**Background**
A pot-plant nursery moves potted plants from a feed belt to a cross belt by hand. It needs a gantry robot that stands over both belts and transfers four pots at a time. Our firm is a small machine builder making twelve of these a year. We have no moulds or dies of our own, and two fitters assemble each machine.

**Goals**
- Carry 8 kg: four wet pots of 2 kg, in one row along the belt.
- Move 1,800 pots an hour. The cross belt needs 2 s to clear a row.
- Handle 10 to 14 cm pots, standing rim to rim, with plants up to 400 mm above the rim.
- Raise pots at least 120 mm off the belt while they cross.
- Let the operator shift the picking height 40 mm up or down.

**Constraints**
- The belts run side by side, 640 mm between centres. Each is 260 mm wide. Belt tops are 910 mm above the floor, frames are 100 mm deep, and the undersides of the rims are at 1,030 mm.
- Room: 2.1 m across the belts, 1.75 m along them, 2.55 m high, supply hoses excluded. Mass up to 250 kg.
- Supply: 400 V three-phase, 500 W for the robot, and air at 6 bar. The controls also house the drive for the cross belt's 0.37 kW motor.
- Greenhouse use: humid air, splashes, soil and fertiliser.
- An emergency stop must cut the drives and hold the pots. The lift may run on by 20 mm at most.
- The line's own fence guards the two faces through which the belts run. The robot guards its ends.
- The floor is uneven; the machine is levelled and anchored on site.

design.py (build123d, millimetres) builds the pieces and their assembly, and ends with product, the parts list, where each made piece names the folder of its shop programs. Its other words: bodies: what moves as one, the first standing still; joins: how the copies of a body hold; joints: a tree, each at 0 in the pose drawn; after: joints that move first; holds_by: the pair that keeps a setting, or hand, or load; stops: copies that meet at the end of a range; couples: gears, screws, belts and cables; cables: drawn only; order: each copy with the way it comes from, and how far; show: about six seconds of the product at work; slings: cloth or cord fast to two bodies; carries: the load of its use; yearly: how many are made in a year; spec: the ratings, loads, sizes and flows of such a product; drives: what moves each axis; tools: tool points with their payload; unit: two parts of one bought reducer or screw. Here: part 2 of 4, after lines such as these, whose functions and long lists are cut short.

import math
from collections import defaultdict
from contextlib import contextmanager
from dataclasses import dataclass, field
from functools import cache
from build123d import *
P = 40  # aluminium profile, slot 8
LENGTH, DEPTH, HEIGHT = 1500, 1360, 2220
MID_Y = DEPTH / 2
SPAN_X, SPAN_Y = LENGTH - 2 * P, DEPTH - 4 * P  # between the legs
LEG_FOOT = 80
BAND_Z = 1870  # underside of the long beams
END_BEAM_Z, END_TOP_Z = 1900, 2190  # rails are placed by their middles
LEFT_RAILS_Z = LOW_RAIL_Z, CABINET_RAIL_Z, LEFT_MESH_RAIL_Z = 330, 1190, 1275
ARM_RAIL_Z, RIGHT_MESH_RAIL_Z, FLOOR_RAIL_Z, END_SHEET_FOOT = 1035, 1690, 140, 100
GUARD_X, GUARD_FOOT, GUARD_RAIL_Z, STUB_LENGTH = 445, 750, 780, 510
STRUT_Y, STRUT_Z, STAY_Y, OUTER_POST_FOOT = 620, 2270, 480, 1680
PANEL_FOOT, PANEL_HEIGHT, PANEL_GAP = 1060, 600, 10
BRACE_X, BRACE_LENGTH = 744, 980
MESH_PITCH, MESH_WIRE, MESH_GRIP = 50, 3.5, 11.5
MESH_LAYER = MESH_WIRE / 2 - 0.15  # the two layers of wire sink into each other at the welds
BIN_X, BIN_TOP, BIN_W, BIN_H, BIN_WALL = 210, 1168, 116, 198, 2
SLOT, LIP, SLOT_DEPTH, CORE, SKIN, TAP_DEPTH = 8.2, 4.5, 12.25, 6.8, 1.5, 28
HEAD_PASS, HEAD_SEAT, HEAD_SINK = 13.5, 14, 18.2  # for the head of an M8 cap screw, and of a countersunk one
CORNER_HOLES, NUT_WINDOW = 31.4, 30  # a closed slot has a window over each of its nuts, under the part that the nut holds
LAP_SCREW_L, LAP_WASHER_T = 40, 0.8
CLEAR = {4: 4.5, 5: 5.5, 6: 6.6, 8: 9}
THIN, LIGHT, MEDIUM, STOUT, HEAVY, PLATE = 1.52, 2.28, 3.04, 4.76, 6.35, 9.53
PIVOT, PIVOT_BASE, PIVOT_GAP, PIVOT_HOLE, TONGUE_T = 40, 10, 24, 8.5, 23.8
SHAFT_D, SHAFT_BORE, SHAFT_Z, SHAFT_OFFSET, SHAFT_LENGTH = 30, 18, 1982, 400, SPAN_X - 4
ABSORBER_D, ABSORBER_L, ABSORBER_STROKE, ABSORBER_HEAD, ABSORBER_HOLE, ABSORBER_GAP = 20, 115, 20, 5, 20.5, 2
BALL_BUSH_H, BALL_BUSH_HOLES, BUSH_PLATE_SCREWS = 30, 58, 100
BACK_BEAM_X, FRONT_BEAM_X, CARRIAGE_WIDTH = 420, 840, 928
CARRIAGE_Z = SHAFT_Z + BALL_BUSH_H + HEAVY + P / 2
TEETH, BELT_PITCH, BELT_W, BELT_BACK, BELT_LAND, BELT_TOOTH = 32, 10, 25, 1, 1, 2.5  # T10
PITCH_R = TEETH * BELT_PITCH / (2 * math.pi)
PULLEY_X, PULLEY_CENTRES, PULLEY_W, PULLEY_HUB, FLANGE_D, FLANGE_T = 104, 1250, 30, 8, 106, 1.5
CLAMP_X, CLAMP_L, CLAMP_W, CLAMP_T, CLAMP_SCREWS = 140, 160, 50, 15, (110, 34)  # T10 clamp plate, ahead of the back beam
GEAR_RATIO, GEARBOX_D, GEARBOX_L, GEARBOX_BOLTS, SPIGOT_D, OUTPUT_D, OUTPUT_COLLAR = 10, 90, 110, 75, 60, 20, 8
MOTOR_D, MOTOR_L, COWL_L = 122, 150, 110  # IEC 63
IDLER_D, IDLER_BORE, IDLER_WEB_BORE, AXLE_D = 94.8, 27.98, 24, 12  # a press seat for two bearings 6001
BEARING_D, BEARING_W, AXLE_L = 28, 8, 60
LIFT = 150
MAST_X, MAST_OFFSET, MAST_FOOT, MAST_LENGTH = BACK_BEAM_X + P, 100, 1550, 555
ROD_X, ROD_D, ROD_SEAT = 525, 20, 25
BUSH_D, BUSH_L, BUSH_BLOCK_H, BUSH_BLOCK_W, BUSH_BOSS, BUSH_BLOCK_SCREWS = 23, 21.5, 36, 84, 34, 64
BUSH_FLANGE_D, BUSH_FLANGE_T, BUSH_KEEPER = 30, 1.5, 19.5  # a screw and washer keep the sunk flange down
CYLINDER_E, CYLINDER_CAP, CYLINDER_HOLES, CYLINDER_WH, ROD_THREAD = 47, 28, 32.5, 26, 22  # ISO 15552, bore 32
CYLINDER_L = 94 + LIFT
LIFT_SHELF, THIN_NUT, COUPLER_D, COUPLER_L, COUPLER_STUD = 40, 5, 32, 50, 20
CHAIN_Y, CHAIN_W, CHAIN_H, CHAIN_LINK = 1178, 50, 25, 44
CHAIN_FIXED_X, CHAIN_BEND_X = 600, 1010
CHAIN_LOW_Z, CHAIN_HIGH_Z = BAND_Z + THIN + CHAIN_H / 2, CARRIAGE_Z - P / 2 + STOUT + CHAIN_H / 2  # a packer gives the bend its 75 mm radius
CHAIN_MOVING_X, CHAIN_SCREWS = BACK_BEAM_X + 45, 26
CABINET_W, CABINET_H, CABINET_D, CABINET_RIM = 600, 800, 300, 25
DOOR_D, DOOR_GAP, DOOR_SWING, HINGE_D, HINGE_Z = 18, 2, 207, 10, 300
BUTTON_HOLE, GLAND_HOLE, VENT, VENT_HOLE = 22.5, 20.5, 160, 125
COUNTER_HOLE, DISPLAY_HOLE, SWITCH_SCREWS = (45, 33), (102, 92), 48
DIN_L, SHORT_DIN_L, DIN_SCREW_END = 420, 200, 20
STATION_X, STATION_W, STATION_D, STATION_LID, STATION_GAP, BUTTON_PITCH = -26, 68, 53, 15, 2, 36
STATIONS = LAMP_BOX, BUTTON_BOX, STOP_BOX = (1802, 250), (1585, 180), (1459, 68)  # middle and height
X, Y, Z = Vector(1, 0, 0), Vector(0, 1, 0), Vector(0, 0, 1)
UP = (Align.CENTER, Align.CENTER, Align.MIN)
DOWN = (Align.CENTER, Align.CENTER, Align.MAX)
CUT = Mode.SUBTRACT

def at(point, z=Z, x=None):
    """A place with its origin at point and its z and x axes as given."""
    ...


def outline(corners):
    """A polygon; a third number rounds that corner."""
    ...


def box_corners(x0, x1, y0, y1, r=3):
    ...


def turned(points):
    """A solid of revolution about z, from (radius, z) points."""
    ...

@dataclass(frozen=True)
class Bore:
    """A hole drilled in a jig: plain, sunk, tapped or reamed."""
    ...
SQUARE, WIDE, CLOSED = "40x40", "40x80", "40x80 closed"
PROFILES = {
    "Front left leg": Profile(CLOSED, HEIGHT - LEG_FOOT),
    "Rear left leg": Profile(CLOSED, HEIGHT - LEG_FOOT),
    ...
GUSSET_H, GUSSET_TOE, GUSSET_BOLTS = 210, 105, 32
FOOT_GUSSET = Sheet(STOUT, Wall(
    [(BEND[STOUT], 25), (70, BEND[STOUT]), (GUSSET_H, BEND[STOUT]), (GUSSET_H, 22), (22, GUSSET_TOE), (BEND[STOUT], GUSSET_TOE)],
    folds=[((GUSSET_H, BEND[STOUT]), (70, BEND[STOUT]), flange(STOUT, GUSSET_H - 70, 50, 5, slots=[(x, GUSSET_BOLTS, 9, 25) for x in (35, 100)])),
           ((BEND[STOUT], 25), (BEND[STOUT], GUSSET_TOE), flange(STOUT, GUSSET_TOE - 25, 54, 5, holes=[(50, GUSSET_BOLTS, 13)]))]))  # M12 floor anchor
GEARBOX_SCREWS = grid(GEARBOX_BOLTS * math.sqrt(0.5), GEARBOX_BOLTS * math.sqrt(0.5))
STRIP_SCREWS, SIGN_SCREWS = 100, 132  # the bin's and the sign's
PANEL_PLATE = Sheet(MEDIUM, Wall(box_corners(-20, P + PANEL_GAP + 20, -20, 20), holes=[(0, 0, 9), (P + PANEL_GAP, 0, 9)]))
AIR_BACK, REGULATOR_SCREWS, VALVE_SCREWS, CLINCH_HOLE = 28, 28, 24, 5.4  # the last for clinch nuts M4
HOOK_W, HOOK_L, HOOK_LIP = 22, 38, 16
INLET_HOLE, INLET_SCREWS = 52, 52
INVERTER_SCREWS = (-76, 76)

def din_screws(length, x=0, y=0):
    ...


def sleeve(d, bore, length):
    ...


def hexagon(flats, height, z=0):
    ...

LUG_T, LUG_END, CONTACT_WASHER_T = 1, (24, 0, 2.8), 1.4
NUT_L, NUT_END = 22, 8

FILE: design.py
def make_slot_nut(d):
    half = [(3.9, 1.2), (3.9, 0), (6.75, 0), (6.75, -4), (4.35, -6.4)]
    with BuildPart() as part:
        extrude(Plane.YZ.offset(-NUT_END) * outline(half + [(-y, z) for y, z in half[::-1]]), amount=NUT_L)
        with Locations((11.6, 0, -6)):
            Cylinder(1.5, 1.3, align=DOWN)  # sprung ball
        Cylinder(d / 2, 20, mode=CUT)
    return part.part


BRACKET_WALL = 5


def make_corner_bracket():
    """Die-cast angle; it seats on x = 0 and z = 0."""
    with BuildPart() as part:
        extrude(Plane.XZ * outline([(0, 0), (P, 0), (P, 7), (7, P), (0, P)]), amount=18, both=True)
        with Locations((BRACKET_WALL, 0, BRACKET_WALL)):
            Box(P, 28, P, align=(Align.MIN, Align.CENTER, Align.MIN), mode=CUT)
        with Locations(Pos(P / 2, 0, 0), at((0, 0, P / 2), X)):
            Cylinder(4.5, BRACKET_WALL, align=UP, mode=CUT)
    return part.part


CAP_PIN = 7


def make_end_cap():
    with BuildPart() as part:
        extrude(outline(box_corners(-P / 2, P / 2, -P / 2, P / 2, 4)), amount=3)
        Cylinder(CAP_PIN / 2 + 0.02, 10, align=DOWN)
    return part.part


FOOT_H, FOOT_STUD = 20, 85


def make_levelling_foot():
    with BuildPart() as part:
        add(turned([(0, 0), (20, 0), (20, 4), (9, 12), (5, 14), (5, FOOT_H + FOOT_STUD - 1), (4, FOOT_H + FOOT_STUD), (0, FOOT_H + FOOT_STUD)]))
        add(hexagon(13, 6, FOOT_H - 6))
    return part.part


# ---------------------------------------------------------------- bought: guards

# The opening that each panel fills, and whether its left and right ends lie in slots
MESHES = {
    "Band mesh": (SPAN_X, HEIGHT - BAND_Z - 2 * P, False, False),
    "Guard mesh": (GUARD_X - 1.5 * P, BAND_Z - GUARD_RAIL_Z - P / 2, True, True),
    "Rear band mesh": (LENGTH - GUARD_X - 1.5 * P, HEIGHT - BAND_Z - 2 * P, True, False),
    "Rear guard mesh": (GUARD_X - 1.5 * P, HEIGHT - GUARD_RAIL_Z - 1.5 * P, True, True),
    "End top mesh": (SPAN_Y, END_TOP_Z - END_BEAM_Z - 1.5 * P, True, True),
    "Left end mesh": (SPAN_Y, END_BEAM_Z - LEFT_MESH_RAIL_Z - 1.5 * P, True, True),
    "Right end mesh": (SPAN_Y, END_BEAM_Z - RIGHT_MESH_RAIL_Z - 1.5 * P, True, True),
    "Panel mesh": (SPAN_Y - 2 * PANEL_GAP - 2 * P, PANEL_HEIGHT - 2 * P, True, True),
}
MESH_ROWS = {"Rear guard mesh": 28, "End top mesh": 5}  # cropped so that the band rail's screw and the shock absorbers stand between two wires


def make_mesh(name):
    w, h, left, right = MESHES[name]
    x0, x1 = -MESH_GRIP if left else 0.5, w + (MESH_GRIP if right else -0.5)
    columns, rows = (int((size - P) // MESH_PITCH) + 1 for size in (w, h))
    with BuildPart() as part:
        with Locations(at((w / 2, h / 2, MESH_LAYER), Y, X)):
            with GridLocations(MESH_PITCH, 1, columns, 1):
                Cylinder(MESH_WIRE / 2, h + 2 * MESH_GRIP)
        with Locations(at(((x0 + x1) / 2, h / 2, -MESH_LAYER), X, Y)):
            with GridLocations(MESH_PITCH, 1, MESH_ROWS.get(name, rows), 1):
                Cylinder(MESH_WIRE / 2, x1 - x0)
            if not right:
                with GridLocations(h + LIP, 1, 2, 1):
                    Cylinder(MESH_WIRE / 2, x1 - x0)  # edge wires, between the slots' lips
    return part.part


BIN_SCREWS = (-22, -22 - STRIP_SCREWS)


def make_bin():
    """Its rim is on z = 0 and its flat back on y = 0."""
    def hull(inset, bottom):
        rings = [Pos(0, -w / 2, z) * outline(box_corners(inset - w / 2, w / 2 - inset, inset - w / 2, w / 2 - inset, 32 - inset)) for w, z in ((BIN_W - 14, bottom), (BIN_W, 0))]
        return Solid.make_loft([ring.outer_wire() for ring in rings], ruled=True)

    with BuildPart() as part:
        add(hull(0, -BIN_H))
        extrude(outline(box_corners(-BIN_W / 2 - 3, BIN_W / 2 + 3, -BIN_W - 3, 0, 33)), amount=-6)
        add(hull(BIN_WALL, BIN_WALL - BIN_H), mode=CUT)
        with Locations(*[at((0, 0, z), Y) for z in BIN_SCREWS]):
            Cylinder(2.75, 10, mode=CUT)
    return part.part


# ---------------------------------------------------------------- bought: traverse

def make_guide_shaft():
    return sleeve(SHAFT_D, SHAFT_BORE, SHAFT_LENGTH)


def make_ball_bush():
    """Housed linear ball bush 30: its seat is z = 0, the shaft runs along y."""
    half = [(39, 0), (39, 49), (20, 49), (16, 59.5)]
    with BuildPart() as part:
        extrude(Plane.XZ * outline(half + [(-x, z) for x, z in half[::-1]]), amount=36, both=True)
        with Locations(at((0, 0, BALL_BUSH_H), Y)):
            Cylinder(SHAFT_D / 2 + 0.02, 72, mode=CUT)
            with Locations((0, 0, -36), (0, 0, 36)):
                Cylinder(22.5, 8, mode=CUT)
        with GridLocations(BALL_BUSH_HOLES, BALL_BUSH_HOLES, 2, 2):
            Cylinder(3.5, 60, align=UP, mode=CUT)
            Cylinder(4, 18, align=UP, mode=CUT)
    return part.part


def make_idler_axle():
    return sleeve(AXLE_D, 0, AXLE_L)


def make_shock_absorber():
    """Its rod is right out, with the head on z = 0; the threaded body follows."""
    body, r = ABSORBER_HEAD + ABSORBER_STROKE, ABSORBER_D / 2
    return turned([(0, 0), (8.5, 0), (8.5, ABSORBER_HEAD), (4, ABSORBER_HEAD), (4, body), (r, body), (r, ABSORBER_L), (0, ABSORBER_L)])


TOOTH_ROOT, TOOTH_TIP = 2.65, 1.74  # half widths of a T10 tooth


def belt_point(s, h):
    """The point s along the pitch line, from the drive pulley's top toward the idler, and h outside it."""
    arc = math.pi * PITCH_R
    for centre, turn in ((0, 1), (PULLEY_CENTRES, -1)):
        if s < PULLEY_CENTRES:
            return centre + turn * s, turn * (PITCH_R + h)
        if s < PULLEY_CENTRES + arc:
            angle = (s - PULLEY_CENTRES) / PITCH_R
            return PULLEY_CENTRES - centre + turn * (PITCH_R + h) * math.sin(angle), turn * (PITCH_R + h) * math.cos(angle)
        s -= PULLEY_CENTRES + arc


def make_belt():
    """Its two ends butt under the middle of the clamp, with eight teeth each, and are drawn joined"""
    tooth = [(-TOOTH_ROOT, -BELT_LAND), (-TOOTH_TIP, -BELT_LAND - BELT_TOOTH), (TOOTH_TIP, -BELT_LAND - BELT_TOOTH), (TOOTH_ROOT, -BELT_LAND)]
    count = 2 * PULLEY_CENTRES // BELT_PITCH + TEETH
    inside = Face(Wire.make_polygon([belt_point((k + 0.5) * BELT_PITCH + u, h) for k in range(count) for u, h in tooth]))
    with BuildPart() as part:
        with BuildSketch(Plane.XY.offset(-BELT_W / 2)):
            with Locations((PULLEY_CENTRES / 2, 0)):
                SlotCenterToCenter(PULLEY_CENTRES, 2 * (PITCH_R + BELT_BACK))
            add(inside, mode=CUT)
        extrude(amount=BELT_W)
    return part.part


KEY_W, KEY_TOP = 6, 12.5


def make_drive_pulley():
    """Its hub's end is z = 0, the keyway points to x."""
    tip, long = PITCH_R - BELT_LAND - 0.08, PULLEY_HUB + PULLEY_W
    with BuildPart() as part:
        Cylinder(20, PULLEY_HUB, align=UP)
        with Locations((0, 0, PULLEY_HUB), (0, 0, long - FLANGE_T)):
            Cylinder(FLANGE_D / 2, FLANGE_T, align=UP)
        with BuildSketch(Plane.XY.offset(PULLEY_HUB + FLANGE_T)):
            Circle(tip)
            with PolarLocations(tip, TEETH, 180 / TEETH):
                Polygon((0.3, 3.2), (-2.6, 1.9), (-2.6, -1.9), (0.3, -3.2), align=None, mode=CUT)
        extrude(amount=PULLEY_W - 2 * FLANGE_T)
        Cylinder(OUTPUT_D / 2, long, align=UP, mode=CUT)
        Box(KEY_TOP + 0.3, KEY_W, long, align=(Align.MIN, Align.CENTER, Align.MIN), mode=CUT)
    return part.part


def make_belt_clamp():
    """Toothed plate; z = 0 lies on the land between the belt's teeth."""
    first = (PULLEY_X + BELT_PITCH / 2 - BACK_BEAM_X - CLAMP_X) % BELT_PITCH - CLAMP_L / 2 - BELT_PITCH
    with BuildPart() as part:
        Box(CLAMP_L, CLAMP_W, CLAMP_T, align=UP)
        with BuildSketch(Plane.XZ):
            with Locations(*[(first + k * BELT_PITCH, 0) for k in range(CLAMP_L // BELT_PITCH + 2)]):
                Polygon((-TOOTH_ROOT - 0.1, 0), (TOOTH_ROOT + 0.1, 0), (TOOTH_TIP, BELT_TOOTH + 0.1), (-TOOTH_TIP, BELT_TOOTH + 0.1), align=None)
        extrude(amount=CLAMP_W, both=True, mode=CUT)
        with GridLocations(*CLAMP_SCREWS, 2, 2):
            Cylinder(CLEAR[8] / 2, CLAMP_T, align=UP, mode=CUT)
    return part.part


# The geared brake motor: its flange is z = 0, the output points to +z and the terminal box to +y.
OUTPUT_END = OUTPUT_COLLAR + PULLEY_HUB + PULLEY_W - 1
MOTOR_FRONT, MOTOR_BACK, OUTPUT_ROOT = -GEARBOX_L, -GEARBOX_L - MOTOR_L, -55
STACK, ROTOR_D, STATOR_D = (MOTOR_FRONT - 112, MOTOR_FRONT - 42), 54, 96
TERMINAL_Z = MOTOR_FRONT - 75


def make_gearbox_housing():
    r = GEARBOX_D / 2
    with BuildPart() as part:
        add(turned([(13.1, 3), (SPIGOT_D / 2, 3), (SPIGOT_D / 2, 0), (r, 0), (r, -70), (r - 9, -76), (r - 9, MOTOR_FRONT + 10), (r, MOTOR_FRONT + 10), (r, MOTOR_FRONT),
                    (20, MOTOR_FRONT), (20, -66), (31, -66), (31, -34), (13.1, -34)]))
        with Locations(*GEARBOX_SCREWS):
            Cylinder(3, 14, align=DOWN, mode=CUT)
    return part.part


def make_gearbox_output():
    """Planet carrier and keyed output shaft."""
    with BuildPart() as part:
        add(turned([(7, OUTPUT_ROOT), (30, OUTPUT_ROOT), (30, -35), (13, -35), (13, OUTPUT_COLLAR), (OUTPUT_D / 2, OUTPUT_COLLAR), (OUTPUT_D / 2, OUTPUT_END - 0.6), (OUTPUT_D / 2 - 0.6, OUTPUT_END),
                    (3, OUTPUT_END), (3, OUTPUT_END - 16), (0, OUTPUT_END - 16), (0, -38), (7, -38)]))
        with Locations((7, 0, OUTPUT_COLLAR + 4)):
            Box(KEY_TOP - 7, KEY_W, 28, align=(Align.MIN, Align.CENTER, Align.MIN))
    return part.part


def make_motor_rotor():
    """Sun pinion, cage rotor, brake hub and fan on one shaft."""
    with BuildPart() as part:
        add(turned([(0, -39), (6, -39), (6, STACK[1]), (ROTOR_D / 2, STACK[1]), (ROTOR_D / 2, STACK[0]), (6, STACK[0]), (6, MOTOR_BACK - 95), (0, MOTOR_BACK - 95)]))
        with Locations((0, 0, MOTOR_BACK - 57)):
            Cylinder(14, 18)
            with PolarLocations(31, 7):
                Box(40, 2.5, 18)
    return part.part


def make_motor_stator():
    """Stack and winding heads."""
    low, high, bore = *STACK, ROTOR_D / 2 + 0.3
    return turned([(bore, low), (bore + 3, low), (bore + 3, low - 20, 5), (44, low - 20, 5), (44, low), (STATOR_D / 2, low), (STATOR_D / 2, high), (44, high), (44, high + 20, 5), (bore + 3, high + 20, 5), (bore + 3, high), (bore, high)])


def make_motor_housing():
    r = MOTOR_D / 2
    with BuildPart() as part:
        add(turned([(0, MOTOR_FRONT), (GEARBOX_D / 2, MOTOR_FRONT), (GEARBOX_D / 2, MOTOR_FRONT - 10), (r - 3, MOTOR_FRONT - 16), (r - 3, MOTOR_FRONT - 28), (r - 9, MOTOR_FRONT - 28),
                    (r - 9, MOTOR_BACK + 12), (r - 1, MOTOR_BACK + 12), (r - 1, MOTOR_BACK), (0, MOTOR_BACK)]))
        with Locations((0, 0, MOTOR_BACK + 12)):
            with PolarLocations(r - 5.5, 24):
                Box(10, 2.4, MOTOR_L - 40, align=UP)
        with Locations((0, r + 10, TERMINAL_Z)):
            Box(76, 60, 76)
        with Locations((0, 0, MOTOR_BACK + 12)):
            Cylinder(STATOR_D / 2, MOTOR_L - 30, align=UP, mode=CUT)
        Cylinder(6.05, 3 * (GEARBOX_L + MOTOR_L), mode=CUT)
        with Locations(*[at((x, r + 22, TERMINAL_Z - 38), -Z) for x in (-18, 18)]):
            Cylinder(10, 16, align=UP)  # glands
    return part.part


def make_motor_brake():
    return turned([(6.3, MOTOR_BACK), (43.5, MOTOR_BACK), (43.5, MOTOR_BACK - 7), (36, MOTOR_BACK - 7), (36, MOTOR_BACK - 13), (43.5, MOTOR_BACK - 13), (43.5, MOTOR_BACK - 42), (6.3, MOTOR_BACK - 42)])


def make_motor_encoder():
    end = MOTOR_BACK - COWL_L + 1
    return turned([(0, end), (19, end), (19, end + 34), (6.1, end + 34), (6.1, end + 12), (0, end + 12)])


def make_motor_cowl():
    r, end = MOTOR_D / 2, MOTOR_BACK - COWL_L
    with BuildPart() as part:
        add(turned([(0, end), (r, end, 8), (r, MOTOR_BACK + 10), (r - 1, MOTOR_BACK + 10), (r - 1, end + 1, 7), (0, end + 1)]))
        with Locations((0, 0, end)):
            with PolarLocations(37, 18):
                Box(26, 5, 4, mode=CUT)
    return part.part


SENSOR_L = 55


def make_inductive_sensor():
    """Its face is z = 0."""
    return turned([(0, 0), (5.2, 0), (5.2, 3), (6, 3), (6, 45), (4.5, 47), (4.5, SENSOR_L), (0, SENSOR_L)])


PHOTOCELL_SCREWS = (-35, 20)


def make_photocell():
    with BuildPart() as part:
        extrude(Plane.XZ * outline([(-65, 0), (65, 0), (65, 26, 3), (35, 26), (30, 15), (-65, 15, 3)]), amount=13, both=True)
        with Locations(at((-54, -13, 7.5), Y)):
            Cylinder(5, 3, mode=CUT)  # lens
        with Locations(*[(x, 0) for x in PHOTOCELL_SCREWS]):
            Cylinder(3.3, 30, align=UP, mode=CUT)
    return part.part


POT_SENSOR_FOOT, POT_SENSOR_PLUG = 3, (30, -18, -36)


def make_pot_sensor():
    """It hangs by its bracket from z = 0, and looks toward -y."""
    with BuildPart() as part:
        Box(P, 30, POT_SENSOR_FOOT, align=DOWN)
        Cylinder(CLEAR[6] / 2, POT_SENSOR_FOOT, align=DOWN, mode=CUT)
        extrude(Plane.XZ.offset(8) * outline(box_corners(-P / 2, P / 2, -56, -2)), amount=20)
        with Locations((0, -28, -32)):
            Box(30, 3, 14, mode=CUT)  # lens
        with Locations(at(POT_SENSOR_PLUG, -X)):
            Cylinder(5, 12, align=UP)
    return part.part


def make_energy_chain():
    """In the portal's x and z, with y = 0 in its middle: side links, cross bars, and a bracket at each end."""
    r = (CHAIN_HIGH_Z - CHAIN_LOW_Z) / 2
    start, end = CHAIN_FIXED_X - 15, CHAIN_MOVING_X - 15
    low, bend, high = CHAIN_BEND_X - start, math.pi * r, CHAIN_BEND_X - end

    def station(s):
        if s < low:
            return at((start + s, 0, CHAIN_LOW_Z), Z, X)
        if s < low + bend:
            return Pos(CHAIN_BEND_X, 0, CHAIN_LOW_Z + r) * Rot(0, -math.degrees((s - low) / r), 0) * Pos(0, 0, -r)
        return at((CHAIN_BEND_X - s + low + bend, 0, CHAIN_HIGH_Z), -Z, -X)

    def side(half):
        with BuildSketch(Plane.XZ, mode=Mode.PRIVATE) as band:
            with BuildLine():
                Polyline((CHAIN_BEND_X, CHAIN_LOW_Z - half), (start, CHAIN_LOW_Z - half), (start, CHAIN_LOW_Z + half), (CHAIN_BEND_X, CHAIN_LOW_Z + half))
                Polyline((CHAIN_BEND_X, CHAIN_HIGH_Z - half), (end, CHAIN_HIGH_Z - half), (end, CHAIN_HIGH_Z + half), (CHAIN_BEND_X, CHAIN_HIGH_Z + half))
                for h in (-half, half):
                    ThreePointArc((CHAIN_BEND_X, CHAIN_LOW_Z - h), (CHAIN_BEND_X + r + h, CHAIN_LOW_Z + r), (CHAIN_BEND_X, CHAIN_HIGH_Z + h))
            make_face()
        return band.sketch

    joints = [station(s) for s in range(CHAIN_LINK, int(low + bend + high) - 30, CHAIN_LINK)]
    with BuildPart() as part:
        extrude(side(CHAIN_H / 2), amount=CHAIN_W / 2, both=True)
        extrude(side(CHAIN_H / 2 - 2.5), amount=CHAIN_W / 2 - 4, both=True, mode=CUT)
        with Locations(*joints):
            Box(CHAIN_LINK / 2, CHAIN_W - 8, CHAIN_H + 6, mode=CUT)
            with Locations((0, CHAIN_W / 2, 0), (0, -CHAIN_W / 2, 0)):
                Box(2, 2, CHAIN_H + 6, mode=CUT)
        for x, z in ((CHAIN_FIXED_X, CHAIN_LOW_Z), (CHAIN_MOVING_X, CHAIN_HIGH_Z)):
            with Locations((x, 0, z)):
                Box(30, CHAIN_W - 8, CHAIN_H, align=UP, mode=CUT)
                with GridLocations(1, CHAIN_SCREWS, 1, 2):
                    Cylinder(2.75, CHAIN_H, mode=CUT)
                with Locations((-15, 0, -CHAIN_H / 2)):
                    with GridLocations(1, 9, 1, 5):
                        Box(10, 4, 2.5, align=(Align.MAX, Align.CENTER, Align.MIN))  # comb, to which the lines are tied
    return part.part


# ---------------------------------------------------------------- bought: lift and air

ROD_LENGTH = MAST_LENGTH + 2 * ROD_SEAT - 1
PORT_D, PORT_PITCH = 9.73, 0.907  # G1/8
PORTS_Z = (-CYLINDER_CAP / 2, CYLINDER_CAP / 2 - CYLINDER_L)
REEDS_Z = (-CYLINDER_CAP - 20, CYLINDER_CAP + 20 - CYLINDER_L)


def make_lift_rod():
    return sleeve(ROD_D - 0.01, 0, ROD_LENGTH)


def make_lift_bush():
    """As it is sold: pressed into a 23 H7 seat, its bore closes to 20.10, the catalogue's E10."""
    bore, seat, rim, end = ROD_D / 2 + 0.08, BUSH_D / 2 + 0.03, BUSH_FLANGE_D / 2, BUSH_FLANGE_T - BUSH_L
    return turned([(bore, BUSH_FLANGE_T), (rim, BUSH_FLANGE_T), (rim, 0), (seat, 0), (seat, end), (bore, end)])


def make_cylinder_body():
    """The front face is z = 0, the rod points to +z and the ports to +y."""
    with BuildPart() as part:
        with Locations((0, 0, -CYLINDER_CAP / 2), (0, 0, CYLINDER_CAP / 2 - CYLINDER_L)):
            Box(CYLINDER_E, CYLINDER_E, CYLINDER_CAP)
        fillet(part.edges().filter_by(Axis.Z), 4.5)
        with BuildSketch(Plane.XY.offset(-CYLINDER_CAP)):
            RectangleRounded(CYLINDER_E - 3, CYLINDER_E - 3, 5.5)
            with PolarLocations(CYLINDER_E / 2 - 1.5, 4):
                Rectangle(8, 5.2, mode=CUT)  # sensor slots
        extrude(amount=2 * CYLINDER_CAP - CYLINDER_L)
        Cylinder(15, 18, align=UP)
        with Locations((0, 0, -CYLINDER_L / 2)):
            Cylinder(16, CYLINDER_L - 2 * CYLINDER_CAP, mode=CUT)
        Cylinder(6.1, 2 * CYLINDER_CAP + 2, mode=CUT)
        with Locations((0, 0, 0), (0, 0, -CYLINDER_L)):
            with GridLocations(CYLINDER_HOLES, CYLINDER_HOLES, 2, 2):
                Cylinder(3, 32, mode=CUT)
        for z, inward in zip(PORTS_Z, (-1, 1)):
            with Locations(at((0, CYLINDER_E / 2, z), -Y)):
                Cylinder(PORT_D / 2, 13, align=UP, mode=CUT)
            with Locations(at((0, 13.3, z), Z * inward)):
                Cylinder(2, CYLINDER_CAP, align=UP, mode=CUT)
    return part.part


def make_cylinder_rod():
    """Piston and rod, run right out."""
    front, shoulder = -CYLINDER_CAP - 0.1, CYLINDER_WH + LIFT
    back = front - (CYLINDER_L - 2 * CYLINDER_CAP - LIFT - 0.2)
    return turned([(0, back), (15.9, back), (15.9, front), (6, front), (6, shoulder), (5, shoulder), (5, shoulder + ROD_THREAD - 1), (4, shoulder + ROD_THREAD), (0, shoulder + ROD_THREAD)])


def make_rod_coupler():
    """Its shoulder is z = 0. The stud floats and swivels in the socket, inside the bought unit"""
    r, neck = COUPLER_D / 2, 8
    with BuildPart() as part:
        add(turned([(0, -COUPLER_STUD), (4, -COUPLER_STUD), (5, 1 - COUPLER_STUD), (5, neck), (r, neck, 2), (r, COUPLER_L - 14, 2), (0, COUPLER_L - 14)]))
        add(hexagon(16, neck - 2))
        add(hexagon(19, 14, COUPLER_L - 14))
        with Locations((0, 0, COUPLER_L)):
            Cylinder(5, ROD_THREAD, align=DOWN, mode=CUT)
    return part.part


LINE_PORT, PILOT_PORT, TEE_ARM = (21, 0, 14), (15, 0, 29), 18


def make_check_valve():
    """An elbow for 6 mm tube on a G1/8 stud, with the throttle's screw and the hand vent on top. Pressure at its pilot port, from the cylinder's other line, opens it."""
    with BuildPart() as part:
        Cylinder(PORT_D / 2, 6, align=DOWN)
        add(hexagon(13, 5))
        Cylinder(6.4, 34, align=UP)
        Cylinder(3, 40, align=UP)
        with Locations(at(LINE_PORT, -X)):
            Cylinder(5.5, LINE_PORT[0], align=UP)
            Cylinder(3.05, LINE_PORT[0], align=UP, mode=CUT)
        with Locations((0, 0, LINE_PORT[2] + 1)):
            Cylinder(2, 21, align=DOWN, mode=CUT)
        with Locations(at(PILOT_PORT, -X)):
            Cylinder(4.5, PILOT_PORT[0], align=UP)
            Cylinder(2.05, 9, align=UP, mode=CUT)
    return part.part


def make_pilot_tee():
    """The 6 mm line runs through it along y; the 4 mm pilot line leaves downward."""
    with BuildPart() as part:
        Cylinder(5.5, 2 * TEE_ARM, rotation=(90, 0, 0))
        Cylinder(4.5, TEE_ARM, align=DOWN)
        Cylinder(3.05, 2 * TEE_ARM, rotation=(90, 0, 0), mode=CUT)
        Cylinder(2.05, TEE_ARM, align=DOWN, mode=CUT)
    return part.part


def make_reed_switch():
    with BuildPart() as part:
        Box(28, 5.2, 5, align=UP)
    return part.part


DUMP_VALVE_X, DUMP_OUTLET, DUMP_PLUG = 35, 56, 62
INLET_X, INLET_D, INLET_PITCH, BRANCH_REACH, BRANCH_ARM = -22, 13.16, 1.337, 16, 24  # G1/4


def make_filter_regulator():
    """Its back is z = 0 and y is up. The inlet is at -x, the outlet behind the soft-start and dump valve at +x, and the drain under the bowl."""
    with BuildPart() as part:
        Box(-2 * INLET_X, 40, 40, align=UP)
        with Locations(at((0, 0, 20), Y)):
            add(turned([(0, -105), (4, -105), (4, -92), (17, -88, 8), (17, -20), (15, 20), (15, 52, 3), (0, 52)]))
        with Locations(at((0, 0, 20), X)):
            Cylinder(7, DUMP_OUTLET, align=UP)
        with Locations(at((INLET_X, 0, 20), X)):
            Cylinder(INLET_D / 2, 11, align=UP, mode=CUT)
        with Locations((DUMP_VALVE_X, 0, 20)):
            Box(26, 40, 32)
            Box(22, DUMP_PLUG, 22, align=(Align.CENTER, Align.MIN, Align.CENTER))  # coil and plug
        with GridLocations(REGULATOR_SCREWS, 1, 2, 1):
            Cylinder(2.5, 10, align=UP, mode=CUT)
        with Locations((0, 0, 40)):
            Cylinder(PORT_D / 2, 10, align=DOWN, mode=CUT)
    return part.part


def make_supply_tee():
    """A G1/4 stud with two push-in ends: the supply hose comes from -y, and the blow gun's hose leaves to +y."""
    with BuildPart() as part:
        Cylinder(INLET_D / 2, 8, align=DOWN)
        add(hexagon(17, 5))
        Cylinder(6.5, BRANCH_REACH, align=UP)
        with Locations(at((0, 0, BRANCH_REACH), Y)):
            Cylinder(8, 2 * BRANCH_ARM)
            Cylinder(5.05, BRANCH_ARM, align=DOWN, mode=CUT)
            Cylinder(4.05, BRANCH_ARM, align=UP, mode=CUT)
        with Locations((0, 0, BRANCH_REACH)):
            Cylinder(3.5, BRANCH_REACH + 8, align=DOWN, mode=CUT)
    return part.part


def make_pressure_gauge():
    return turned([(0, -7), (PORT_D / 2, -7), (PORT_D / 2, 0), (6, 0), (6, 2), (20, 2), (20, 15), (18, 15), (18, 13), (0, 13)])


VALVE_PLUG = 84


def make_solenoid_valve():
    """It lies on z = 0 with its spool along y and a coil at each end; three tube fittings and two silencers stand at the sides."""
    with BuildPart() as part:
        Box(27, 65, 18, align=UP)
        with GridLocations(1, 104, 1, 2):
            Box(24, 40, 20, align=UP)
        with Locations(at((0, 0, 10), Y) * Pos(0, 0, VALVE_PLUG - 6), at((0, 0, 10), Y) * Pos(0, 0, 6 - VALVE_PLUG)):
            Cylinder(7, 12)
        with Locations(*[at((13, y, 9), X) for y in (-22, 22)], *[at((-13, y, 9), -X) for y in (-22, 0, 22)]):
            Cylinder(6, 14, align=UP)
        with GridLocations(1, VALVE_SCREWS, 1, 2):
            Cylinder(2.25, 18, align=UP, mode=CUT)
    return part.part


GUN_T, NOZZLE_X = 20, -12


def make_blow_gun():
    """It hangs by its eye, whose top is the origin; y is up."""
    with BuildPart() as part:
        extrude(outline([(-20, 14, 4), (16, 14, 8), (34, -30, 12), (22, -80, 20), (24, -150, 6), (-2, -150, 6), (-2, -70, 20), (-20, -26, 8)]), amount=GUN_T)
        with Locations((0, 0, 4)):
            extrude(Pos(0, 0, 4) * outline([(-12, -24), (-20, -24), (-32, -80), (-54, -112), (-48, -115), (-24, -84)]), amount=GUN_T - 8)  # trigger
        Box(HOOK_W + 2, HOOK_LIP + 3, GUN_T, align=(Align.CENTER, Align.MAX, Align.MIN), mode=CUT)
        with Locations(at((NOZZLE_X, 4, GUN_T / 2), Y)):
            Cylinder(3.48, 20, align=UP, mode=CUT)
    return part.part


def make_gun_nozzle():
    with BuildPart() as part:
        with BuildLine(Plane.XY.offset(GUN_T / 2)) as path:
            FilletPolyline((NOZZLE_X, 4), (NOZZLE_X, 28), (-42, 78), (-74, 86), radius=14)
        with BuildSketch(Plane((NOZZLE_X, 4, GUN_T / 2), z_dir=Y)):
            Circle(3.5)
            Circle(2, mode=CUT)
        sweep(path=path.line)
    return part.part


# ---------------------------------------------------------------- bought: cabinet and controls

def snap_body(w, h, deep):
    """The part of a panel unit that goes through its cut-out, with two sprung barbs behind the sheet."""
    with BuildPart(mode=Mode.PRIVATE) as part:
        Box(w - 1, h - 1, deep, align=DOWN)
        for s in (-1, 1):
            barb = [(s * x, z) for x, z in ((w / 2 - 1, -THIN), (w / 2 + 0.5, -THIN), (w / 2 - 0.5, -THIN - 6), (w / 2 - 1, -THIN - 6))]
            extrude(Plane.XZ * outline(barb), amount=6, both=True)
            with Locations((s * (w / 2 - 2.7), 0, 0)):
                Box(2, h - 6, deep, align=DOWN, mode=CUT)
    return part.part


def vent(deep):
    with BuildPart() as part:
        extrude(outline(box_corners(-VENT / 2, VENT / 2, -VENT / 2, VENT / 2, 4)), amount=8)
        add(snap_body(VENT_HOLE, VENT_HOLE, deep))
        with Locations((0, 0, 3)):
            Box(VENT_HOLE - 14, VENT_HOLE - 14, deep + 3, align=DOWN, mode=CUT)
            with GridLocations(1, 13, 1, 10):
                Box(VENT - 22, 7, 5, align=UP, mode=CUT)
    return part.part


def make_outlet_filter():
    return vent(22)


FAN_DEEP = 50


def make_filter_fan():
    with BuildPart() as part:
        add(vent(FAN_DEEP))
        with Locations((0, 0, -FAN_DEEP)):
            Cylinder(22, 28, align=UP)
            Box(VENT_HOLE - 12, 6, 3, align=UP)
            with Locations((0, 0, 16)):
                with PolarLocations(36, 7):
                    Box(32, 24, 1.5, rotation=(35, 0, 0))
    return part.part


def instrument(hole, face, screen, deep):
    with BuildPart() as part:
        extrude(outline(box_corners(-face[0] / 2, face[0] / 2, -face[1] / 2, face[1] / 2)), amount=6)
        add(snap_body(*hole, deep))
        with Locations((0, screen[2], 6)):
            Box(*screen[:2], 3, mode=CUT)
    return part.part


def make_hour_counter():
    return instrument(COUNTER_HOLE, (54, 42), (36, 14, 0), 35)


def make_display():
    with BuildPart() as part:
        add(instrument(DISPLAY_HOLE, (120, 110), (80, 34, 14), 40))
        with Locations((0, -32, 6)):
            with GridLocations(22, 1, 4, 1):
                Box(15, 12, 2)
    return part.part


def make_display_screen():
    with BuildPart() as part:
        with Locations((0, 14, 4.5)):
            Box(80, 34, 1, align=UP)
    return part.part


def make_push_button():
    with BuildPart() as part:
        add(turned([(0, 11), (11, 11), (11, 9), (12, 9), (12, 11), (14.5, 11, 1), (14.5, 0), (11, 0), (11, -14), (0, -14)]))
        Box(14, 14, 45, align=DOWN)
    return part.part


def make_beacon_base():
    return turned([(0, 62), (29, 62), (31, 0), (11, 0), (11, -14), (5, -14), (5, -4), (0, -4)])


def make_beacon_lens():
    return turned([(27, 62), (29, 62), (29, 120, 8), (0, 120), (0, 118), (27, 118, 6)])


def make_cable_gland():
    with BuildPart() as part:
        add(hexagon(24, 17))
        add(turned([(0, -9), (10, -9), (10, 17), (11.5, 17), (11.5, 26, 4), (0, 26)]))
        Cylinder(6, 60, mode=CUT)
    return part.part


def make_blanking_plug():
    with BuildPart() as part:
        add(hexagon(24, 4))
        Cylinder(10, 9, align=DOWN)
    return part.part


def make_mains_inlet():
    with BuildPart() as part:
        extrude(outline(box_corners(-33, 33, -33, 33, 5)), amount=8)
        add(turned([(0, -22), (25, -22), (25, 0), (30, 0), (30, 55), (28, 55), (28, 15), (0, 15)]))
        with Locations((0, 0, 15)):
            with PolarLocations(13, 5):
                Cylinder(2.5, 34, align=UP)
        with GridLocations(INLET_SCREWS, INLET_SCREWS, 2, 2):
            Cylinder(2, 8, align=UP, mode=CUT)
    return part.part


SWITCH_PLATE_T, SWITCH_DEEP = 6, 48


def make_switch_plate():
    with BuildPart() as part:
        extrude(outline(box_corners(-32, 32, -32, 32)), amount=SWITCH_PLATE_T)
        with GridLocations(SWITCH_SCREWS, SWITCH_SCREWS, 2, 2):
            Cylinder(2.25, SWITCH_PLATE_T, align=UP, mode=CUT)
        Cylinder(4.1, SWITCH_PLATE_T, align=UP, mode=CUT)
    return part.part


def make_switch_knob():
    with BuildPart() as part:
        add(turned([(0, -12), (4, -12), (4, SWITCH_PLATE_T), (19, SWITCH_PLATE_T), (19, 14, 2), (0, 14)]))
        extrude(Pos(0, 0, 14) * outline(box_corners(-5, 5, -22, 22)), amount=18)
    return part.part


def make_switch_body():
    with BuildPart() as part:
        with Locations((0, 0, -THIN)):
            Box(58, 58, SWITCH_DEEP, align=DOWN)
            Cylinder(4.1, 14, align=DOWN, mode=CUT)
            with GridLocations(SWITCH_SCREWS, SWITCH_SCREWS, 2, 2):
                Cylinder(2, 12, align=DOWN, mode=CUT)
    return part.part


def sector(r0, r1, start, sweep, z, height):
    with BuildPart(mode=Mode.PRIVATE) as part:
        revolve(Rot(0, 0, start) * (Plane.XZ * outline([(r0, z), (r1, z), (r1, z + height), (r0, z + height)])), Axis.Z, sweep)
    return part.part


HINGE_L, HINGE_PIN = 25, 2.75
HINGE_TAB = (HINGE_D / 2 + 1, 16)


def hinge_half(side):
    """A barrel with its welding tab: side -1 is the lower half, on the shell."""
    with BuildPart() as part:
        add(turned([(0, 0), (HINGE_D / 2, 0), (HINGE_D / 2, side * HINGE_L, 3), (0, side * HINGE_L)]))
        with Locations((-side * HINGE_TAB[1] / 2, HINGE_TAB[0] - 1.5, side * (HINGE_L / 2))):
            Box(HINGE_TAB[1], 3, HINGE_L - 8)
    return part.part


def make_hinge_lower():
    with BuildPart() as part:
        add(hinge_half(-1))
        Cylinder(HINGE_PIN, 32)
    return part.part


def make_hinge_upper():
    with BuildPart() as part:
        add(hinge_half(1))
        Cylinder(HINGE_PIN + 0.1, 36, mode=CUT)
    return part.part


def make_earth_stud():
    return turned([(0, 0), (6, 0), (6, 3), (3, 3), (3, 15.5), (2.5, 16), (0, 16)])


LOCK_DEEP = DOOR_D + DOOR_GAP + THIN


def make_lock_housing():
    with BuildPart() as part:
        add(turned([(5.1, 5), (14, 5, 1), (14, 0), (11, 0), (11, -LOCK_DEEP), (5.1, -LOCK_DEEP)]))
        add(sector(5, 10, 0, 120, 2, 3), mode=CUT)  # room for the quarter turn
    return part.part


def make_lock_handle():
    with BuildPart() as part:
        add(turned([(0, -LOCK_DEEP), (5, -LOCK_DEEP), (5, 5.1), (11, 5.1), (9, 26), (0, 26)]))
        extrude(Pos(0, 0, 18) * outline(box_corners(-8, 62, -6, 6, 4)), amount=10)
        add(sector(4, 9.8, 0, 30, 2.2, 3))
        with Locations((0, 0, -LOCK_DEEP)):
            Box(7, 7, 3, align=DOWN)
    return part.part


def make_lock_cam():
    """Its two wings run in under the rim and draw the door onto its gasket."""
    wing = [(9, 0), (21, -7.5), (20, -10), (8, -3)]
    with BuildPart() as part:
        extrude(Pos(-38, 0, -LOCK_DEEP) * (Plane.YZ * outline(wing + [(-y, z) for y, z in wing[::-1]])), amount=16)
        extrude(Pos(0, 0, -LOCK_DEEP) * outline([(-30, -8), (9, -8, 6), (9, 8, 6), (-30, 8)]), amount=-3)
        Box(7, 7, 3 * LOCK_DEEP, mode=CUT)
    return part.part


GASKET_W, GASKET_H, GASKET_WALL = 15, 25, 2  # the locked door squeezes it by 26%: 135 N in all, 2 N m at the handle


def make_door_gasket():
    """A hollow D, with a hole in its lowest run through which it breathes."""
    w, h = (size / 2 - 8 - GASKET_W / 2 for size in (CABINET_W, CABINET_H))
    with BuildPart() as part:
        for inset, mode in ((0, Mode.ADD), (GASKET_WALL, CUT)):
            half = GASKET_W / 2 - inset
            with BuildSketch(Plane((0, -h, 0), x_dir=Y, z_dir=X)):
                add(outline([(-half, inset), (half, inset), (half, GASKET_H - inset, half - 1), (-half, GASKET_H - inset, half - 1)]))
            sweep(path=outline(box_corners(-w, w, -h, h, 18)).outer_wire(), mode=mode)
        with Locations(at((0, -h, GASKET_H / 2), Y)):
            Cylinder(1.5, GASKET_W, align=UP, mode=CUT)
    return part.part


DIN_H = 7.5

def make_din_rail(length):
    half = [(13.5, 0), (13.5, DIN_H - 1), (17.5, DIN_H - 1), (17.5, DIN_H), (12.5, DIN_H), (12.5, 1)]
    with BuildPart() as part:
        extrude(Plane.YZ * outline(half + [(-y, z) for y, z in half[::-1]]), amount=length / 2, both=True)
        with Locations(*din_screws(length)):
            Cylinder(2.5, 4, mode=CUT)
    return part.part


def make_wire_duct():
    with BuildPart() as part:
        Box(DIN_L, 25, 40, align=UP)
        with Locations((0, 0, 1.5)):
            Box(DIN_L, 22, 40, align=UP, mode=CUT)
        with Locations((0, 0, 8)):
            with GridLocations(20, 1, 21, 1):
                Box(10, 25, 40, align=UP, mode=CUT)
        with Locations(*din_screws(DIN_L)):
            Cylinder(2.5, 4, mode=CUT)
    return part.part


def din_unit(w, h, deep, poles):
    """A unit on the 35 mm rail, with a row of terminals above and below."""
    with BuildPart() as part:
        with Locations((0, 0, DIN_H)):
            Box(w, h, deep - 14, align=UP)
            Box(w, h - 34, deep, align=UP)
        for s in (-1, 1):
            hook = [(s * y, z) for y, z in ((17.5, DIN_H), (19, DIN_H), (19, 3.5), (17.5, 3.5), (17, DIN_H - 1), (17.5, DIN_H - 1))]
            extrude(Plane.YZ * outline(hook), amount=w / 2, both=True)
        with Locations((0, 0, DIN_H + deep - 14)):
            with GridLocations(w / poles, h - 17, poles, 2):
                Box(min(w / poles - 2, 6), 6, 8, mode=CUT)
    return part.part


# width, height, depth, poles
DIN_UNITS = {"Circuit breaker": (54, 85, 70, 3), "Contactor": (45, 78, 86, 4), "Power supply": (40, 110, 110, 3), "Safety relay": (23, 100, 110, 3),
             "Brake relay": (12, 90, 66, 2), "Overtravel relay": (16, 80, 66, 2), "Fuse terminals": (12.4, 62, 65, 2),
             "Controller": (160, 100, 75, 24), "Terminal row": (312, 56, 46, 60), "Power terminals": (96, 56, 46, 12)}


def make_din_unit(name):
    return din_unit(*DIN_UNITS[name])


INVERTER = (72, 136, 140)


def make_inverter():
    w, h, deep = INVERTER
    with BuildPart() as part:
        Box(w, h + 32, 3, align=UP)
        Box(w, h, deep, align=UP)
        with Locations((0, 0, 6)):
            with GridLocations(9, 1, 7, 1):
                Box(6, h, 38, align=UP, mode=CUT)  # heat sink
        with Locations((0, 35, deep)):
            Box(50, 22, 3, mode=CUT)
        with Locations((0, 0, deep)):
            with GridLocations(16, 16, 3, 2):
                Cylinder(5, 3)
        with Locations(*[(0, y) for y in INVERTER_SCREWS]):
            Cylinder(2.5, 3, align=UP, mode=CUT)
    return part.part


STATION_THREAD, STATION_WALL, STATION_WAY, GLAND_D, GLAND_THREAD = 11, 3, 30, 20, 9


def station(height, count, ways):
    """A closed control box, screwed on from behind; its back is z = 0. ways are the ends that have an M20 hole, and 1 is the top."""
    with BuildPart() as part:
        extrude(outline(box_corners(-STATION_W / 2, STATION_W / 2, -height / 2, height / 2, 4)), amount=STATION_D)
        with BuildSketch(Plane.XY.offset(STATION_D - STATION_LID)):
            Rectangle(STATION_W + 2, height + 2)
            RectangleRounded(STATION_W - 1.2, height - 1.2, 3.4, mode=CUT)
        extrude(amount=0.8, mode=CUT)  # the lid's seam
        with Locations((0, 0, STATION_THREAD + 1)):
            Box(STATION_W - 2 * STATION_WALL, height - 2 * STATION_WALL, STATION_D - STATION_THREAD - 1 - STATION_WALL, align=UP, mode=CUT)
        with Locations((0, 0, STATION_D)):
            with GridLocations(1, BUTTON_PITCH, 1, count):
                Cylinder(11, 8, mode=CUT)
            with GridLocations(STATION_W - 14, height - 14, 2, 2):  # the lid's screws
                Cylinder(3.5, 4, mode=CUT)
                with Locations((0, 0, -0.4)):
                    Cylinder(2.8, 1.6, align=DOWN)
                Box(5.6, 1, 2.4, rotation=(0, 0, 45), mode=CUT)
        with GridLocations(1, height - 24, 1, 2):
            Cylinder(2, STATION_THREAD, align=UP, mode=CUT)
        with Locations(*[at((0, s * height / 2, STATION_WAY), Y * -s) for s in ways]):
            Cylinder(GLAND_D / 2, STATION_WALL, align=UP, mode=CUT)
    return part.part


def make_lamp_box():
    return station(LAMP_BOX[1], 6, [-1])


def make_button_box():
    return station(BUTTON_BOX[1], 4, [-1, 1])


def make_stop_box():
    with BuildPart() as part:
        add(station(STOP_BOX[1], 1, [1]))
        with Locations(at((0, -STOP_BOX[1] / 2, STATION_WAY), Y)):  # the gland's threaded boss
            with Locations((0, 0, STATION_WALL)):
                Cylinder(GLAND_D / 2 + 3, GLAND_THREAD - STATION_WALL, align=UP)
            Cylinder(GLAND_D / 2, GLAND_THREAD, align=UP, mode=CUT)
    return part.part


def make_station_coupling():
    """It seals in the holes of two boxes, and on their end walls."""
    collar, end, r = STATION_GAP / 2, STATION_GAP / 2 + STATION_WALL, GLAND_D / 2
    return turned([(6, -end), (r, -end), (r, -collar), (r + 4, -collar), (r + 4, collar), (r, collar), (r, end), (6, end)])


def make_station_lamp():
    return turned([(0, 14), (14.5, 14, 7), (14.5, 0), (11, 0), (11, -14), (0, -14)])


def make_station_button():
    return turned([(0, 11), (11, 11), (11, 9), (12, 9), (12, 11), (14.5, 11, 1), (14.5, 0), (11, 0), (11, -14), (0, -14)])


def make_stop_button():
    return turned([(0, 39), (20, 37, 6), (20, 24), (12, 20), (12, 11), (14.5, 11), (14.5, 0), (11, 0), (11, -14), (0, -14)])


# ---------------------------------------------------------------- putting it together, in the order of assembly

PLACES = defaultdict(list)  # piece: the place of each copy
BODIES = defaultdict(list)
JOINS, ORDER, BARS, DETOUR = [], [], [], []
OPEN_STEPS, OPEN_BODY = [ORDER], ["frame"]


def copy_of(piece, place, body=None):
    PLACES[piece].append(place)
    name = f"{piece}-{len(PLACES[piece])}"
    BODIES[body or OPEN_BODY[-1]].append(name)
    return name


def step(names, way=None, travel=60, **more):
    """Adds a step; fasteners that follow each other from the same side go in at once."""
    steps = OPEN_STEPS[-1]
    if way and DETOUR:
        way, more = None, {"path": [list(move) for move in (way * travel, *DETOUR)]}
    new = {"put": list(names), **({"from": [round(v, 4) + 0 for v in way], "travel": travel} if way and steps else {}), **more}
    same = steps and "from" in new and {**steps[-1], "put": 0} == {**new, "put": 0}
    if same and "screw" in names[0] and steps[-1]["put"][0].rpartition("-")[0] == names[0].rpartition("-")[0]:
        steps[-1]["put"] += names
    else:
        steps.append(new)


def put(piece, place, way=None, travel=60, body=None, **more):
    name = copy_of(piece, place, body)
    step([name], way, travel, **more)
    return name


def put_unit(pieces, place, way=None, travel=60):
    """The parts of one bought unit; a pair gives a part's own body."""
    names = [copy_of(p, place) if isinstance(p, str) else copy_of(p[0], place, p[1]) for p in pieces]
    step(names, way, travel)
    return names


@contextmanager
def group(name, way, travel=100, **more):
    OPEN_STEPS.append([])
    yield
    steps = OPEN_STEPS.pop()
    OPEN_STEPS[-1].append({"group": name, "steps": steps})
    step(["@" + name], way, travel, **more)
    if len(OPEN_STEPS[-1]) == 2:
        OPEN_STEPS[-1][1] = {"put": ["@" + name]}


@contextmanager
def detour(*moves):
    """What is fitted here has no straight way out: these moves follow its own."""
    before = len(DETOUR)
    DETOUR.extend(moves)
    yield
    del DETOUR[before:]


@contextmanager
def on_body(name):
    OPEN_BODY.append(name)
    yield
    OPEN_BODY.pop()


class Bar:
    """A copy of a profile."""

    def __init__(self, piece, start, along, way=None, travel=100, wide=None):
        self.profile, self.place, self.along = PROFILES[piece], at(start, along, wide), along
        self.name, self.body, self.nuts = copy_of(piece, self.place), OPEN_BODY[-1], []
        self.start, self.end = Vector(start), Vector(start) + along * self.profile.length
        with group(self.name + " with nuts", way, travel):
            step([self.name])
            step([], along, self.profile.length + 20)
            OPEN_STEPS[-1][-1]["put"] = self.nuts
        BARS.append(self)

    def local(self, point):
        return (self.place.inverse() * Pos(point)).position

    def contains(self, point):
        p = self.local(point)
        return abs(p.X) < (P / 2 if self.profile.kind == SQUARE else P) and abs(p.Y) < P / 2 and 0 < p.Z < self.profile.length

    def drill(self, point, way, d, depth, kind="plain"):
        start = self.local(point)
        bore = Bore(*(tuple(round(v, 2) + 0 for v in vector) for vector in (start, self.local(point + way) - start)), d, depth, kind)
        if bore not in self.profile.bores:
            self.profile.bores.append(bore)

    def window(self, middle, length):
        self.profile.windows.append((tuple(round(v, 2) + 0 for v in self.local(middle)), length))

    def depth(self, way):
        return 2 * P if self.profile.kind != SQUARE and abs(Plane(self.place).x_dir.dot(way)) > 0.9 else P


def bar_at(point):
    return next(bar for bar in BARS if bar.contains(point))


def screw(head, d, length, point, out, locked=False):
    return put(f"{head} screw M{d}x{length}" + " with thread lock" * locked, at(point, out), out, length + 2)


def set_screw(point, out):
    put("Set screw M6x10 with thread lock", at(point, out), out, 25)


def slot_nut(point, out, d=8, toward=None):
    """A nut in the slot under point, which lies on the profile's face."""
    bar = bar_at(point - out)
    toward = toward or bar.along * (1 if bar.local(point).Z < bar.profile.length / 2 else -1)
    bar.nuts.append(copy_of(f"Slot nut M{d}", at(point - out * LIP, out, toward), bar.body))
    if bar.profile.kind == CLOSED and bar.depth(out) == P:
        bar.window(point + toward * (NUT_L / 2 - NUT_END), NUT_WINDOW)


def slot_screw(point, out, grip, d=8, head="Button", length=None, toward=None):
    """A screw through a part, grip thick, into a slot nut."""
    slot_nut(point, out, d, toward)
    return screw(head, d, length or max(n for n in (12, 14, 16, 20, 25, 30) if n < grip + SLOT_DEPTH - 0.5), point + out * grip, out)


def core_screw(point, out, grip, length, head="Cap"):
    """A screw into the tapped core of the profile that ends at point."""
    bar_at(point - out).drill(point, -out, 8, TAP_DEPTH, "tap")
    screw(head, 8, length, point + out * grip, out)


def core_seat(point, out):
    """Drills the profile that stands on point, so that a cap screw's head passes its far lips and bears on its nearer core. Gives that seat."""
    host = bar_at(point + out)
    depth = host.depth(out)
    host.drill(point + out * depth, -out, HEAD_PASS, LIP + 1 if depth == P else P - 8)
    host.drill(point + out * P, -out, CLEAR[8], P)
    return point + out * (P - SLOT_DEPTH)


def end_screw(point, out):
    """The butt joint: a cap screw through one profile into the core of the other."""
    bar_at(point - out).drill(point, -out, 8, TAP_DEPTH, "tap")
    screw("Cap", 8, P + 10, core_seat(point, out), out)


def screw_ends(bars, end):
    for bar in bars:
        point, out = (bar.end, bar.along) if end else (bar.start, -bar.along)
        for offset in ([0] if bar.profile.kind == SQUARE else [-P / 2, P / 2]):
            end_screw(point + Plane(bar.place).x_dir * offset, out)


def lap_screw(point, out):
    """The lap joint: a cap screw through one profile into a slot nut in the other."""
    slot_nut(point, out)
    put("Lap screw with washer", at(core_seat(point, out), out), out, LAP_SCREW_L + 2)


def fit(piece, sheet, place, way, travel=60):
    """Fits a sheet piece, with a screw and slot nut in each of its 9 mm holes."""
    name = put(piece, place, way, travel)
    for point, through in sheet.seats(place, 9):
        host = next((s for s in (0, 1) if any(bar.contains(point + through * (sheet.t + 1 if s else -1)) for bar in BARS)), None)
        if host is not None:
            slot_screw(point + through * sheet.t * host, through * (1 - 2 * host), sheet.t)
    return name


def corner_bracket(point, x, z, into_core=False, aside=None):
    """aside is the way out for its screws, where a frame closes round them."""
    point = Vector(point)
    put("Corner bracket", at(point, z, x), (x + z).normalized())
    with detour(*([x * 30, aside] if aside else [])):
        slot_screw(point + z * P / 2, x, BRACKET_WALL)
    if into_core:
        core_screw(point + x * P / 2, z, BRACKET_WALL, 20, "Button")
    else:
        with detour(*([z * 30, aside] if aside else [])):
            slot_screw(point + x * P / 2, z, BRACKET_WALL, toward=x)


def brace(piece, top, low, low_way, outside):
    """A profile between two pivot joints; the upper tongue hangs from a beam, the lower one stands on low_way."""
    along = (top - low).normalized()
    for pivot, way in ((top, -Z), (low, low_way)):
        put("Pivot tongue", at(pivot - way * PIVOT - Y * P / 2, Y, way.cross(Y)), way)
        screw("Cap", 8, P + 10, core_seat(pivot - way * PIVOT, -way), -way)
    with group(f"brace {len(PLACES['Pivot fork']) // 2 + 1}", Y.cross(along), 80):
        bar = Bar(piece, low + along * PIVOT, along, wide=Y)
        for end, way in ((bar.start, -along), (bar.end, along)):
            put("Pivot fork", at(end - Y * P / 2, Y, way.cross(Y)), way)
            core_screw(end, way, PIVOT_BASE, 30)
    for pivot in (top, low):
        screw("Button", 8, 50, pivot + outside * P / 2, outside)
        put("Lock nut M8", at(pivot - outside * P / 2, -outside), -outside, 15)


def shock_absorber(head, x, way, t):
    """It goes through a plate whose back is at x, and two nuts clamp it there."""
    back = Vector(x, MID_Y, CARRIAGE_Z)
    put("Shock absorber", at((head, MID_Y, CARRIAGE_Z), -way), way, 100)
    put("Absorber nut", at(back + way * t, way), way, 100)
    put("Absorber nut", at(back, -way), -way, 100)


def panel_unit(piece, place, nut, t=THIN, parts=()):
    """A unit that goes through a hole from the front and takes a nut behind."""
    out = Plane(place).z_dir
    names = put_unit([piece, *parts], place, out)
    put(nut, place * Pos(0, 0, -t) * Rot(180, 0, 0), -out, 50)
    return names


def snap_in(piece, place, panel, parts=()):
    name = put_unit([piece, *parts], place, Plane(place).z_dir, 70)[0]
    JOINS.append([name, panel, "snap"])


def earth_stud(place, panel):
    out = Plane(place).z_dir
    JOINS.append([put("Earth stud", place, out), panel, "weld"])
    put("Earth lug", place * Pos(0, 0, 3), out, 20)
    put("Nut M6", place * Pos(0, 0, 3 + LUG_T), out, 20)


def clinch_nuts(sheet, place, panel, far_side=False):
    for point, through in sheet.seats(place, CLINCH_HOLE):
        out = through if far_side else -through
        JOINS.append([put("Clinch nut", at(point + through * sheet.t * far_side, out), out, 10), panel, "press"])


def end_frame(x, side, rails, meshes):
    """Two legs with their rails, and the mesh that their slots trap."""
    Bar(f"Front {side} leg", (x, P, LEG_FOOT), Z, wide=Y)
    bars = [Bar(piece, (x, 2 * P, z), Y, Y, wide=Z) for piece, z in (("End beam", END_BEAM_Z), ("End rail", END_TOP_Z), *rails)]
    screw_ends(bars, 0)
    for piece, z in (("End top mesh", END_BEAM_Z + P), *meshes):
        put(piece, at((x, 2 * P, z), X, Y), Y, SPAN_Y + 40)
    Bar(f"Rear {side} leg", (x, DEPTH - P, LEG_FOOT), Z, Y, wide=Y)
    screw_ends(bars, 1)
    inward = X if side == "left" else -X
    for y, gusset_y in ((P / 2, 1.5 * P), (DEPTH - P / 2, DEPTH - 1.5 * P)):
        bar_at(Vector(x, y, LEG_FOOT + 1)).drill(Vector(x, y, LEG_FOOT), Z, 10, 32, "tap")
        with group(f"{side} foot at {y:.0f}", -Z, 40):
            put("Levelling foot", Pos(x, y, 0))
            put("Foot nut M10", at((x, y, LEG_FOOT), -Z), Z, 40)
        web = Z.cross(inward)
        fit("Foot gusset", FOOT_GUSSET, at(Vector(x, gusset_y, 0) + inward * P / 2 - web * GUSSET_BOLTS, web, Z), inward)


LEFT, RIGHT = P / 2, LENGTH - P / 2
SIDES = ((P / 2, 1.5 * P, -Y), (DEPTH - P / 2, DEPTH - 1.5 * P, Y))  # the guard's plane, the beam's plane, and outward

# Portal
end_frame(LEFT, "left", [("End rail", z) for z in LEFT_RAILS_Z], [("Left end mesh", LEFT_MESH_RAIL_Z + P / 2)])
long_bars = []
for guard_y, beam_y, outside in SIDES:
    front = outside == -Y  # the front post ends under the band; the rear one runs up through it
    bars = [Bar("Long beam", (P, beam_y, BAND_Z + P), X, X, wide=Z)]
    if front:
        bars.append(Bar("Band lower rail", (P, guard_y, BAND_Z + P / 2), X, X))
    stub, foot_rail = Bar("Conveyor stub", (P, beam_y, GUARD_RAIL_Z), X, X), Bar("Guard foot rail", (P, guard_y, GUARD_RAIL_Z), X, X)
    screw_ends([*bars, stub, foot_rail], 0)
    long_bars += bars
    brace_top = Vector(BRACE_X, beam_y, BAND_Z - PIVOT)
    brace_rise = math.sqrt((BRACE_LENGTH + 2 * PIVOT) ** 2 - (BRACE_X - P - PIVOT) ** 2)
    brace("Long brace", brace_top, Vector(P + PIVOT, beam_y, brace_top.Z - brace_rise), X, outside)
    corner_bracket((P, beam_y, GUARD_RAIL_Z - P / 2), X, -Z)
    mesh, corner = "Guard mesh" if front else "Rear guard mesh", Vector(P, guard_y, GUARD_RAIL_Z + P / 2)
    height = MESHES[mesh][1]
    bar_at(corner - X).window(corner + Z * height / 2, height)  # the leg's slot is open where it holds the mesh
    put(mesh, at(corner, -Y, X), X, 420)
    if front:
        post = Bar("Guard post", (GUARD_X, guard_y, GUARD_FOOT), Z, X)
        screw_ends([post, foot_rail], 1)
        put("Band mesh", at((P, guard_y, BAND_Z + P), -Y, X), Z)
    else:
        with group("rear guard post", X):
            post = Bar("Rear guard post", (GUARD_X, guard_y, GUARD_FOOT), Z)
            long_bars.append(Bar("Rear band rail", (GUARD_X + P / 2, guard_y, BAND_Z + P / 2), X, X))
            screw_ends(long_bars[-1:], 0)
        screw_ends([foot_rail], 1)
        put("Rear band mesh", at((GUARD_X + P / 2, guard_y, BAND_Z + P), -Y, X), Z, 320)
    long_bars.append(Bar("Band top rail", (P, guard_y, HEIGHT - P / 2), X, Z))
    screw_ends(long_bars[-1:], 0)
    if not front:
        screw_ends([post], 1)

with group("right end frame", X):
    end_frame(RIGHT, "right", [("End rail", RIGHT_MESH_RAIL_Z), ("Arm rail", ARM_RAIL_Z), ("End rail", FLOOR_RAIL_Z)], [("Right end mesh", RIGHT_MESH_RAIL_Z + P / 2)])
screw_ends(long_bars, 1)
for guard_y, beam_y, outside in SIDES:
    with detour(-Z * 60):
        corner_bracket((LENGTH - P, beam_y, BAND_Z), -X, -Z)
    Bar("Outer post", (LENGTH + P / 2, guard_y, OUTER_POST_FOOT), Z, X)
    for z in (OUTER_POST_FOOT + 100, HEIGHT - 100):
        lap_screw(Vector(LENGTH, guard_y, z), X)
    corner_bracket((LENGTH, guard_y, OUTER_POST_FOOT), X, -Z, into_core=True)

# The removable panel of the right end
PANEL_Y = (2 * P + PANEL_GAP + P / 2, DEPTH - 2 * P - PANEL_GAP - P / 2)
with group("end panel", X):
    Bar("Panel stile", (RIGHT, PANEL_Y[0], PANEL_FOOT), Z)
    bars = [Bar("Panel rail", (RIGHT, PANEL_Y[0] + P / 2, z), Y, Y) for z in (PANEL_FOOT + P / 2, PANEL_FOOT + PANEL_HEIGHT - P / 2)]
    screw_ends(bars, 0)
    put("Panel mesh", at((RIGHT, PANEL_Y[0] + P / 2, PANEL_FOOT + P), X, Y), Y, SPAN_Y)
    Bar("Panel stile", (RIGHT, PANEL_Y[1], PANEL_FOOT), Z, Y, wide=-X)
    screw_ends(bars, 1)
for x, y, z, out in ((LENGTH - P, 1.5 * P, 1140, -X), (LENGTH, 1.5 * P, 1580, X), (LENGTH, DEPTH - 1.5 * P, 1140, X), (LENGTH, DEPTH - 1.5 * P, 1580, X)):
    fit("Panel plate", PANEL_PLATE, at((x, y, z), out, Y if y < MID_Y else -Y), out)
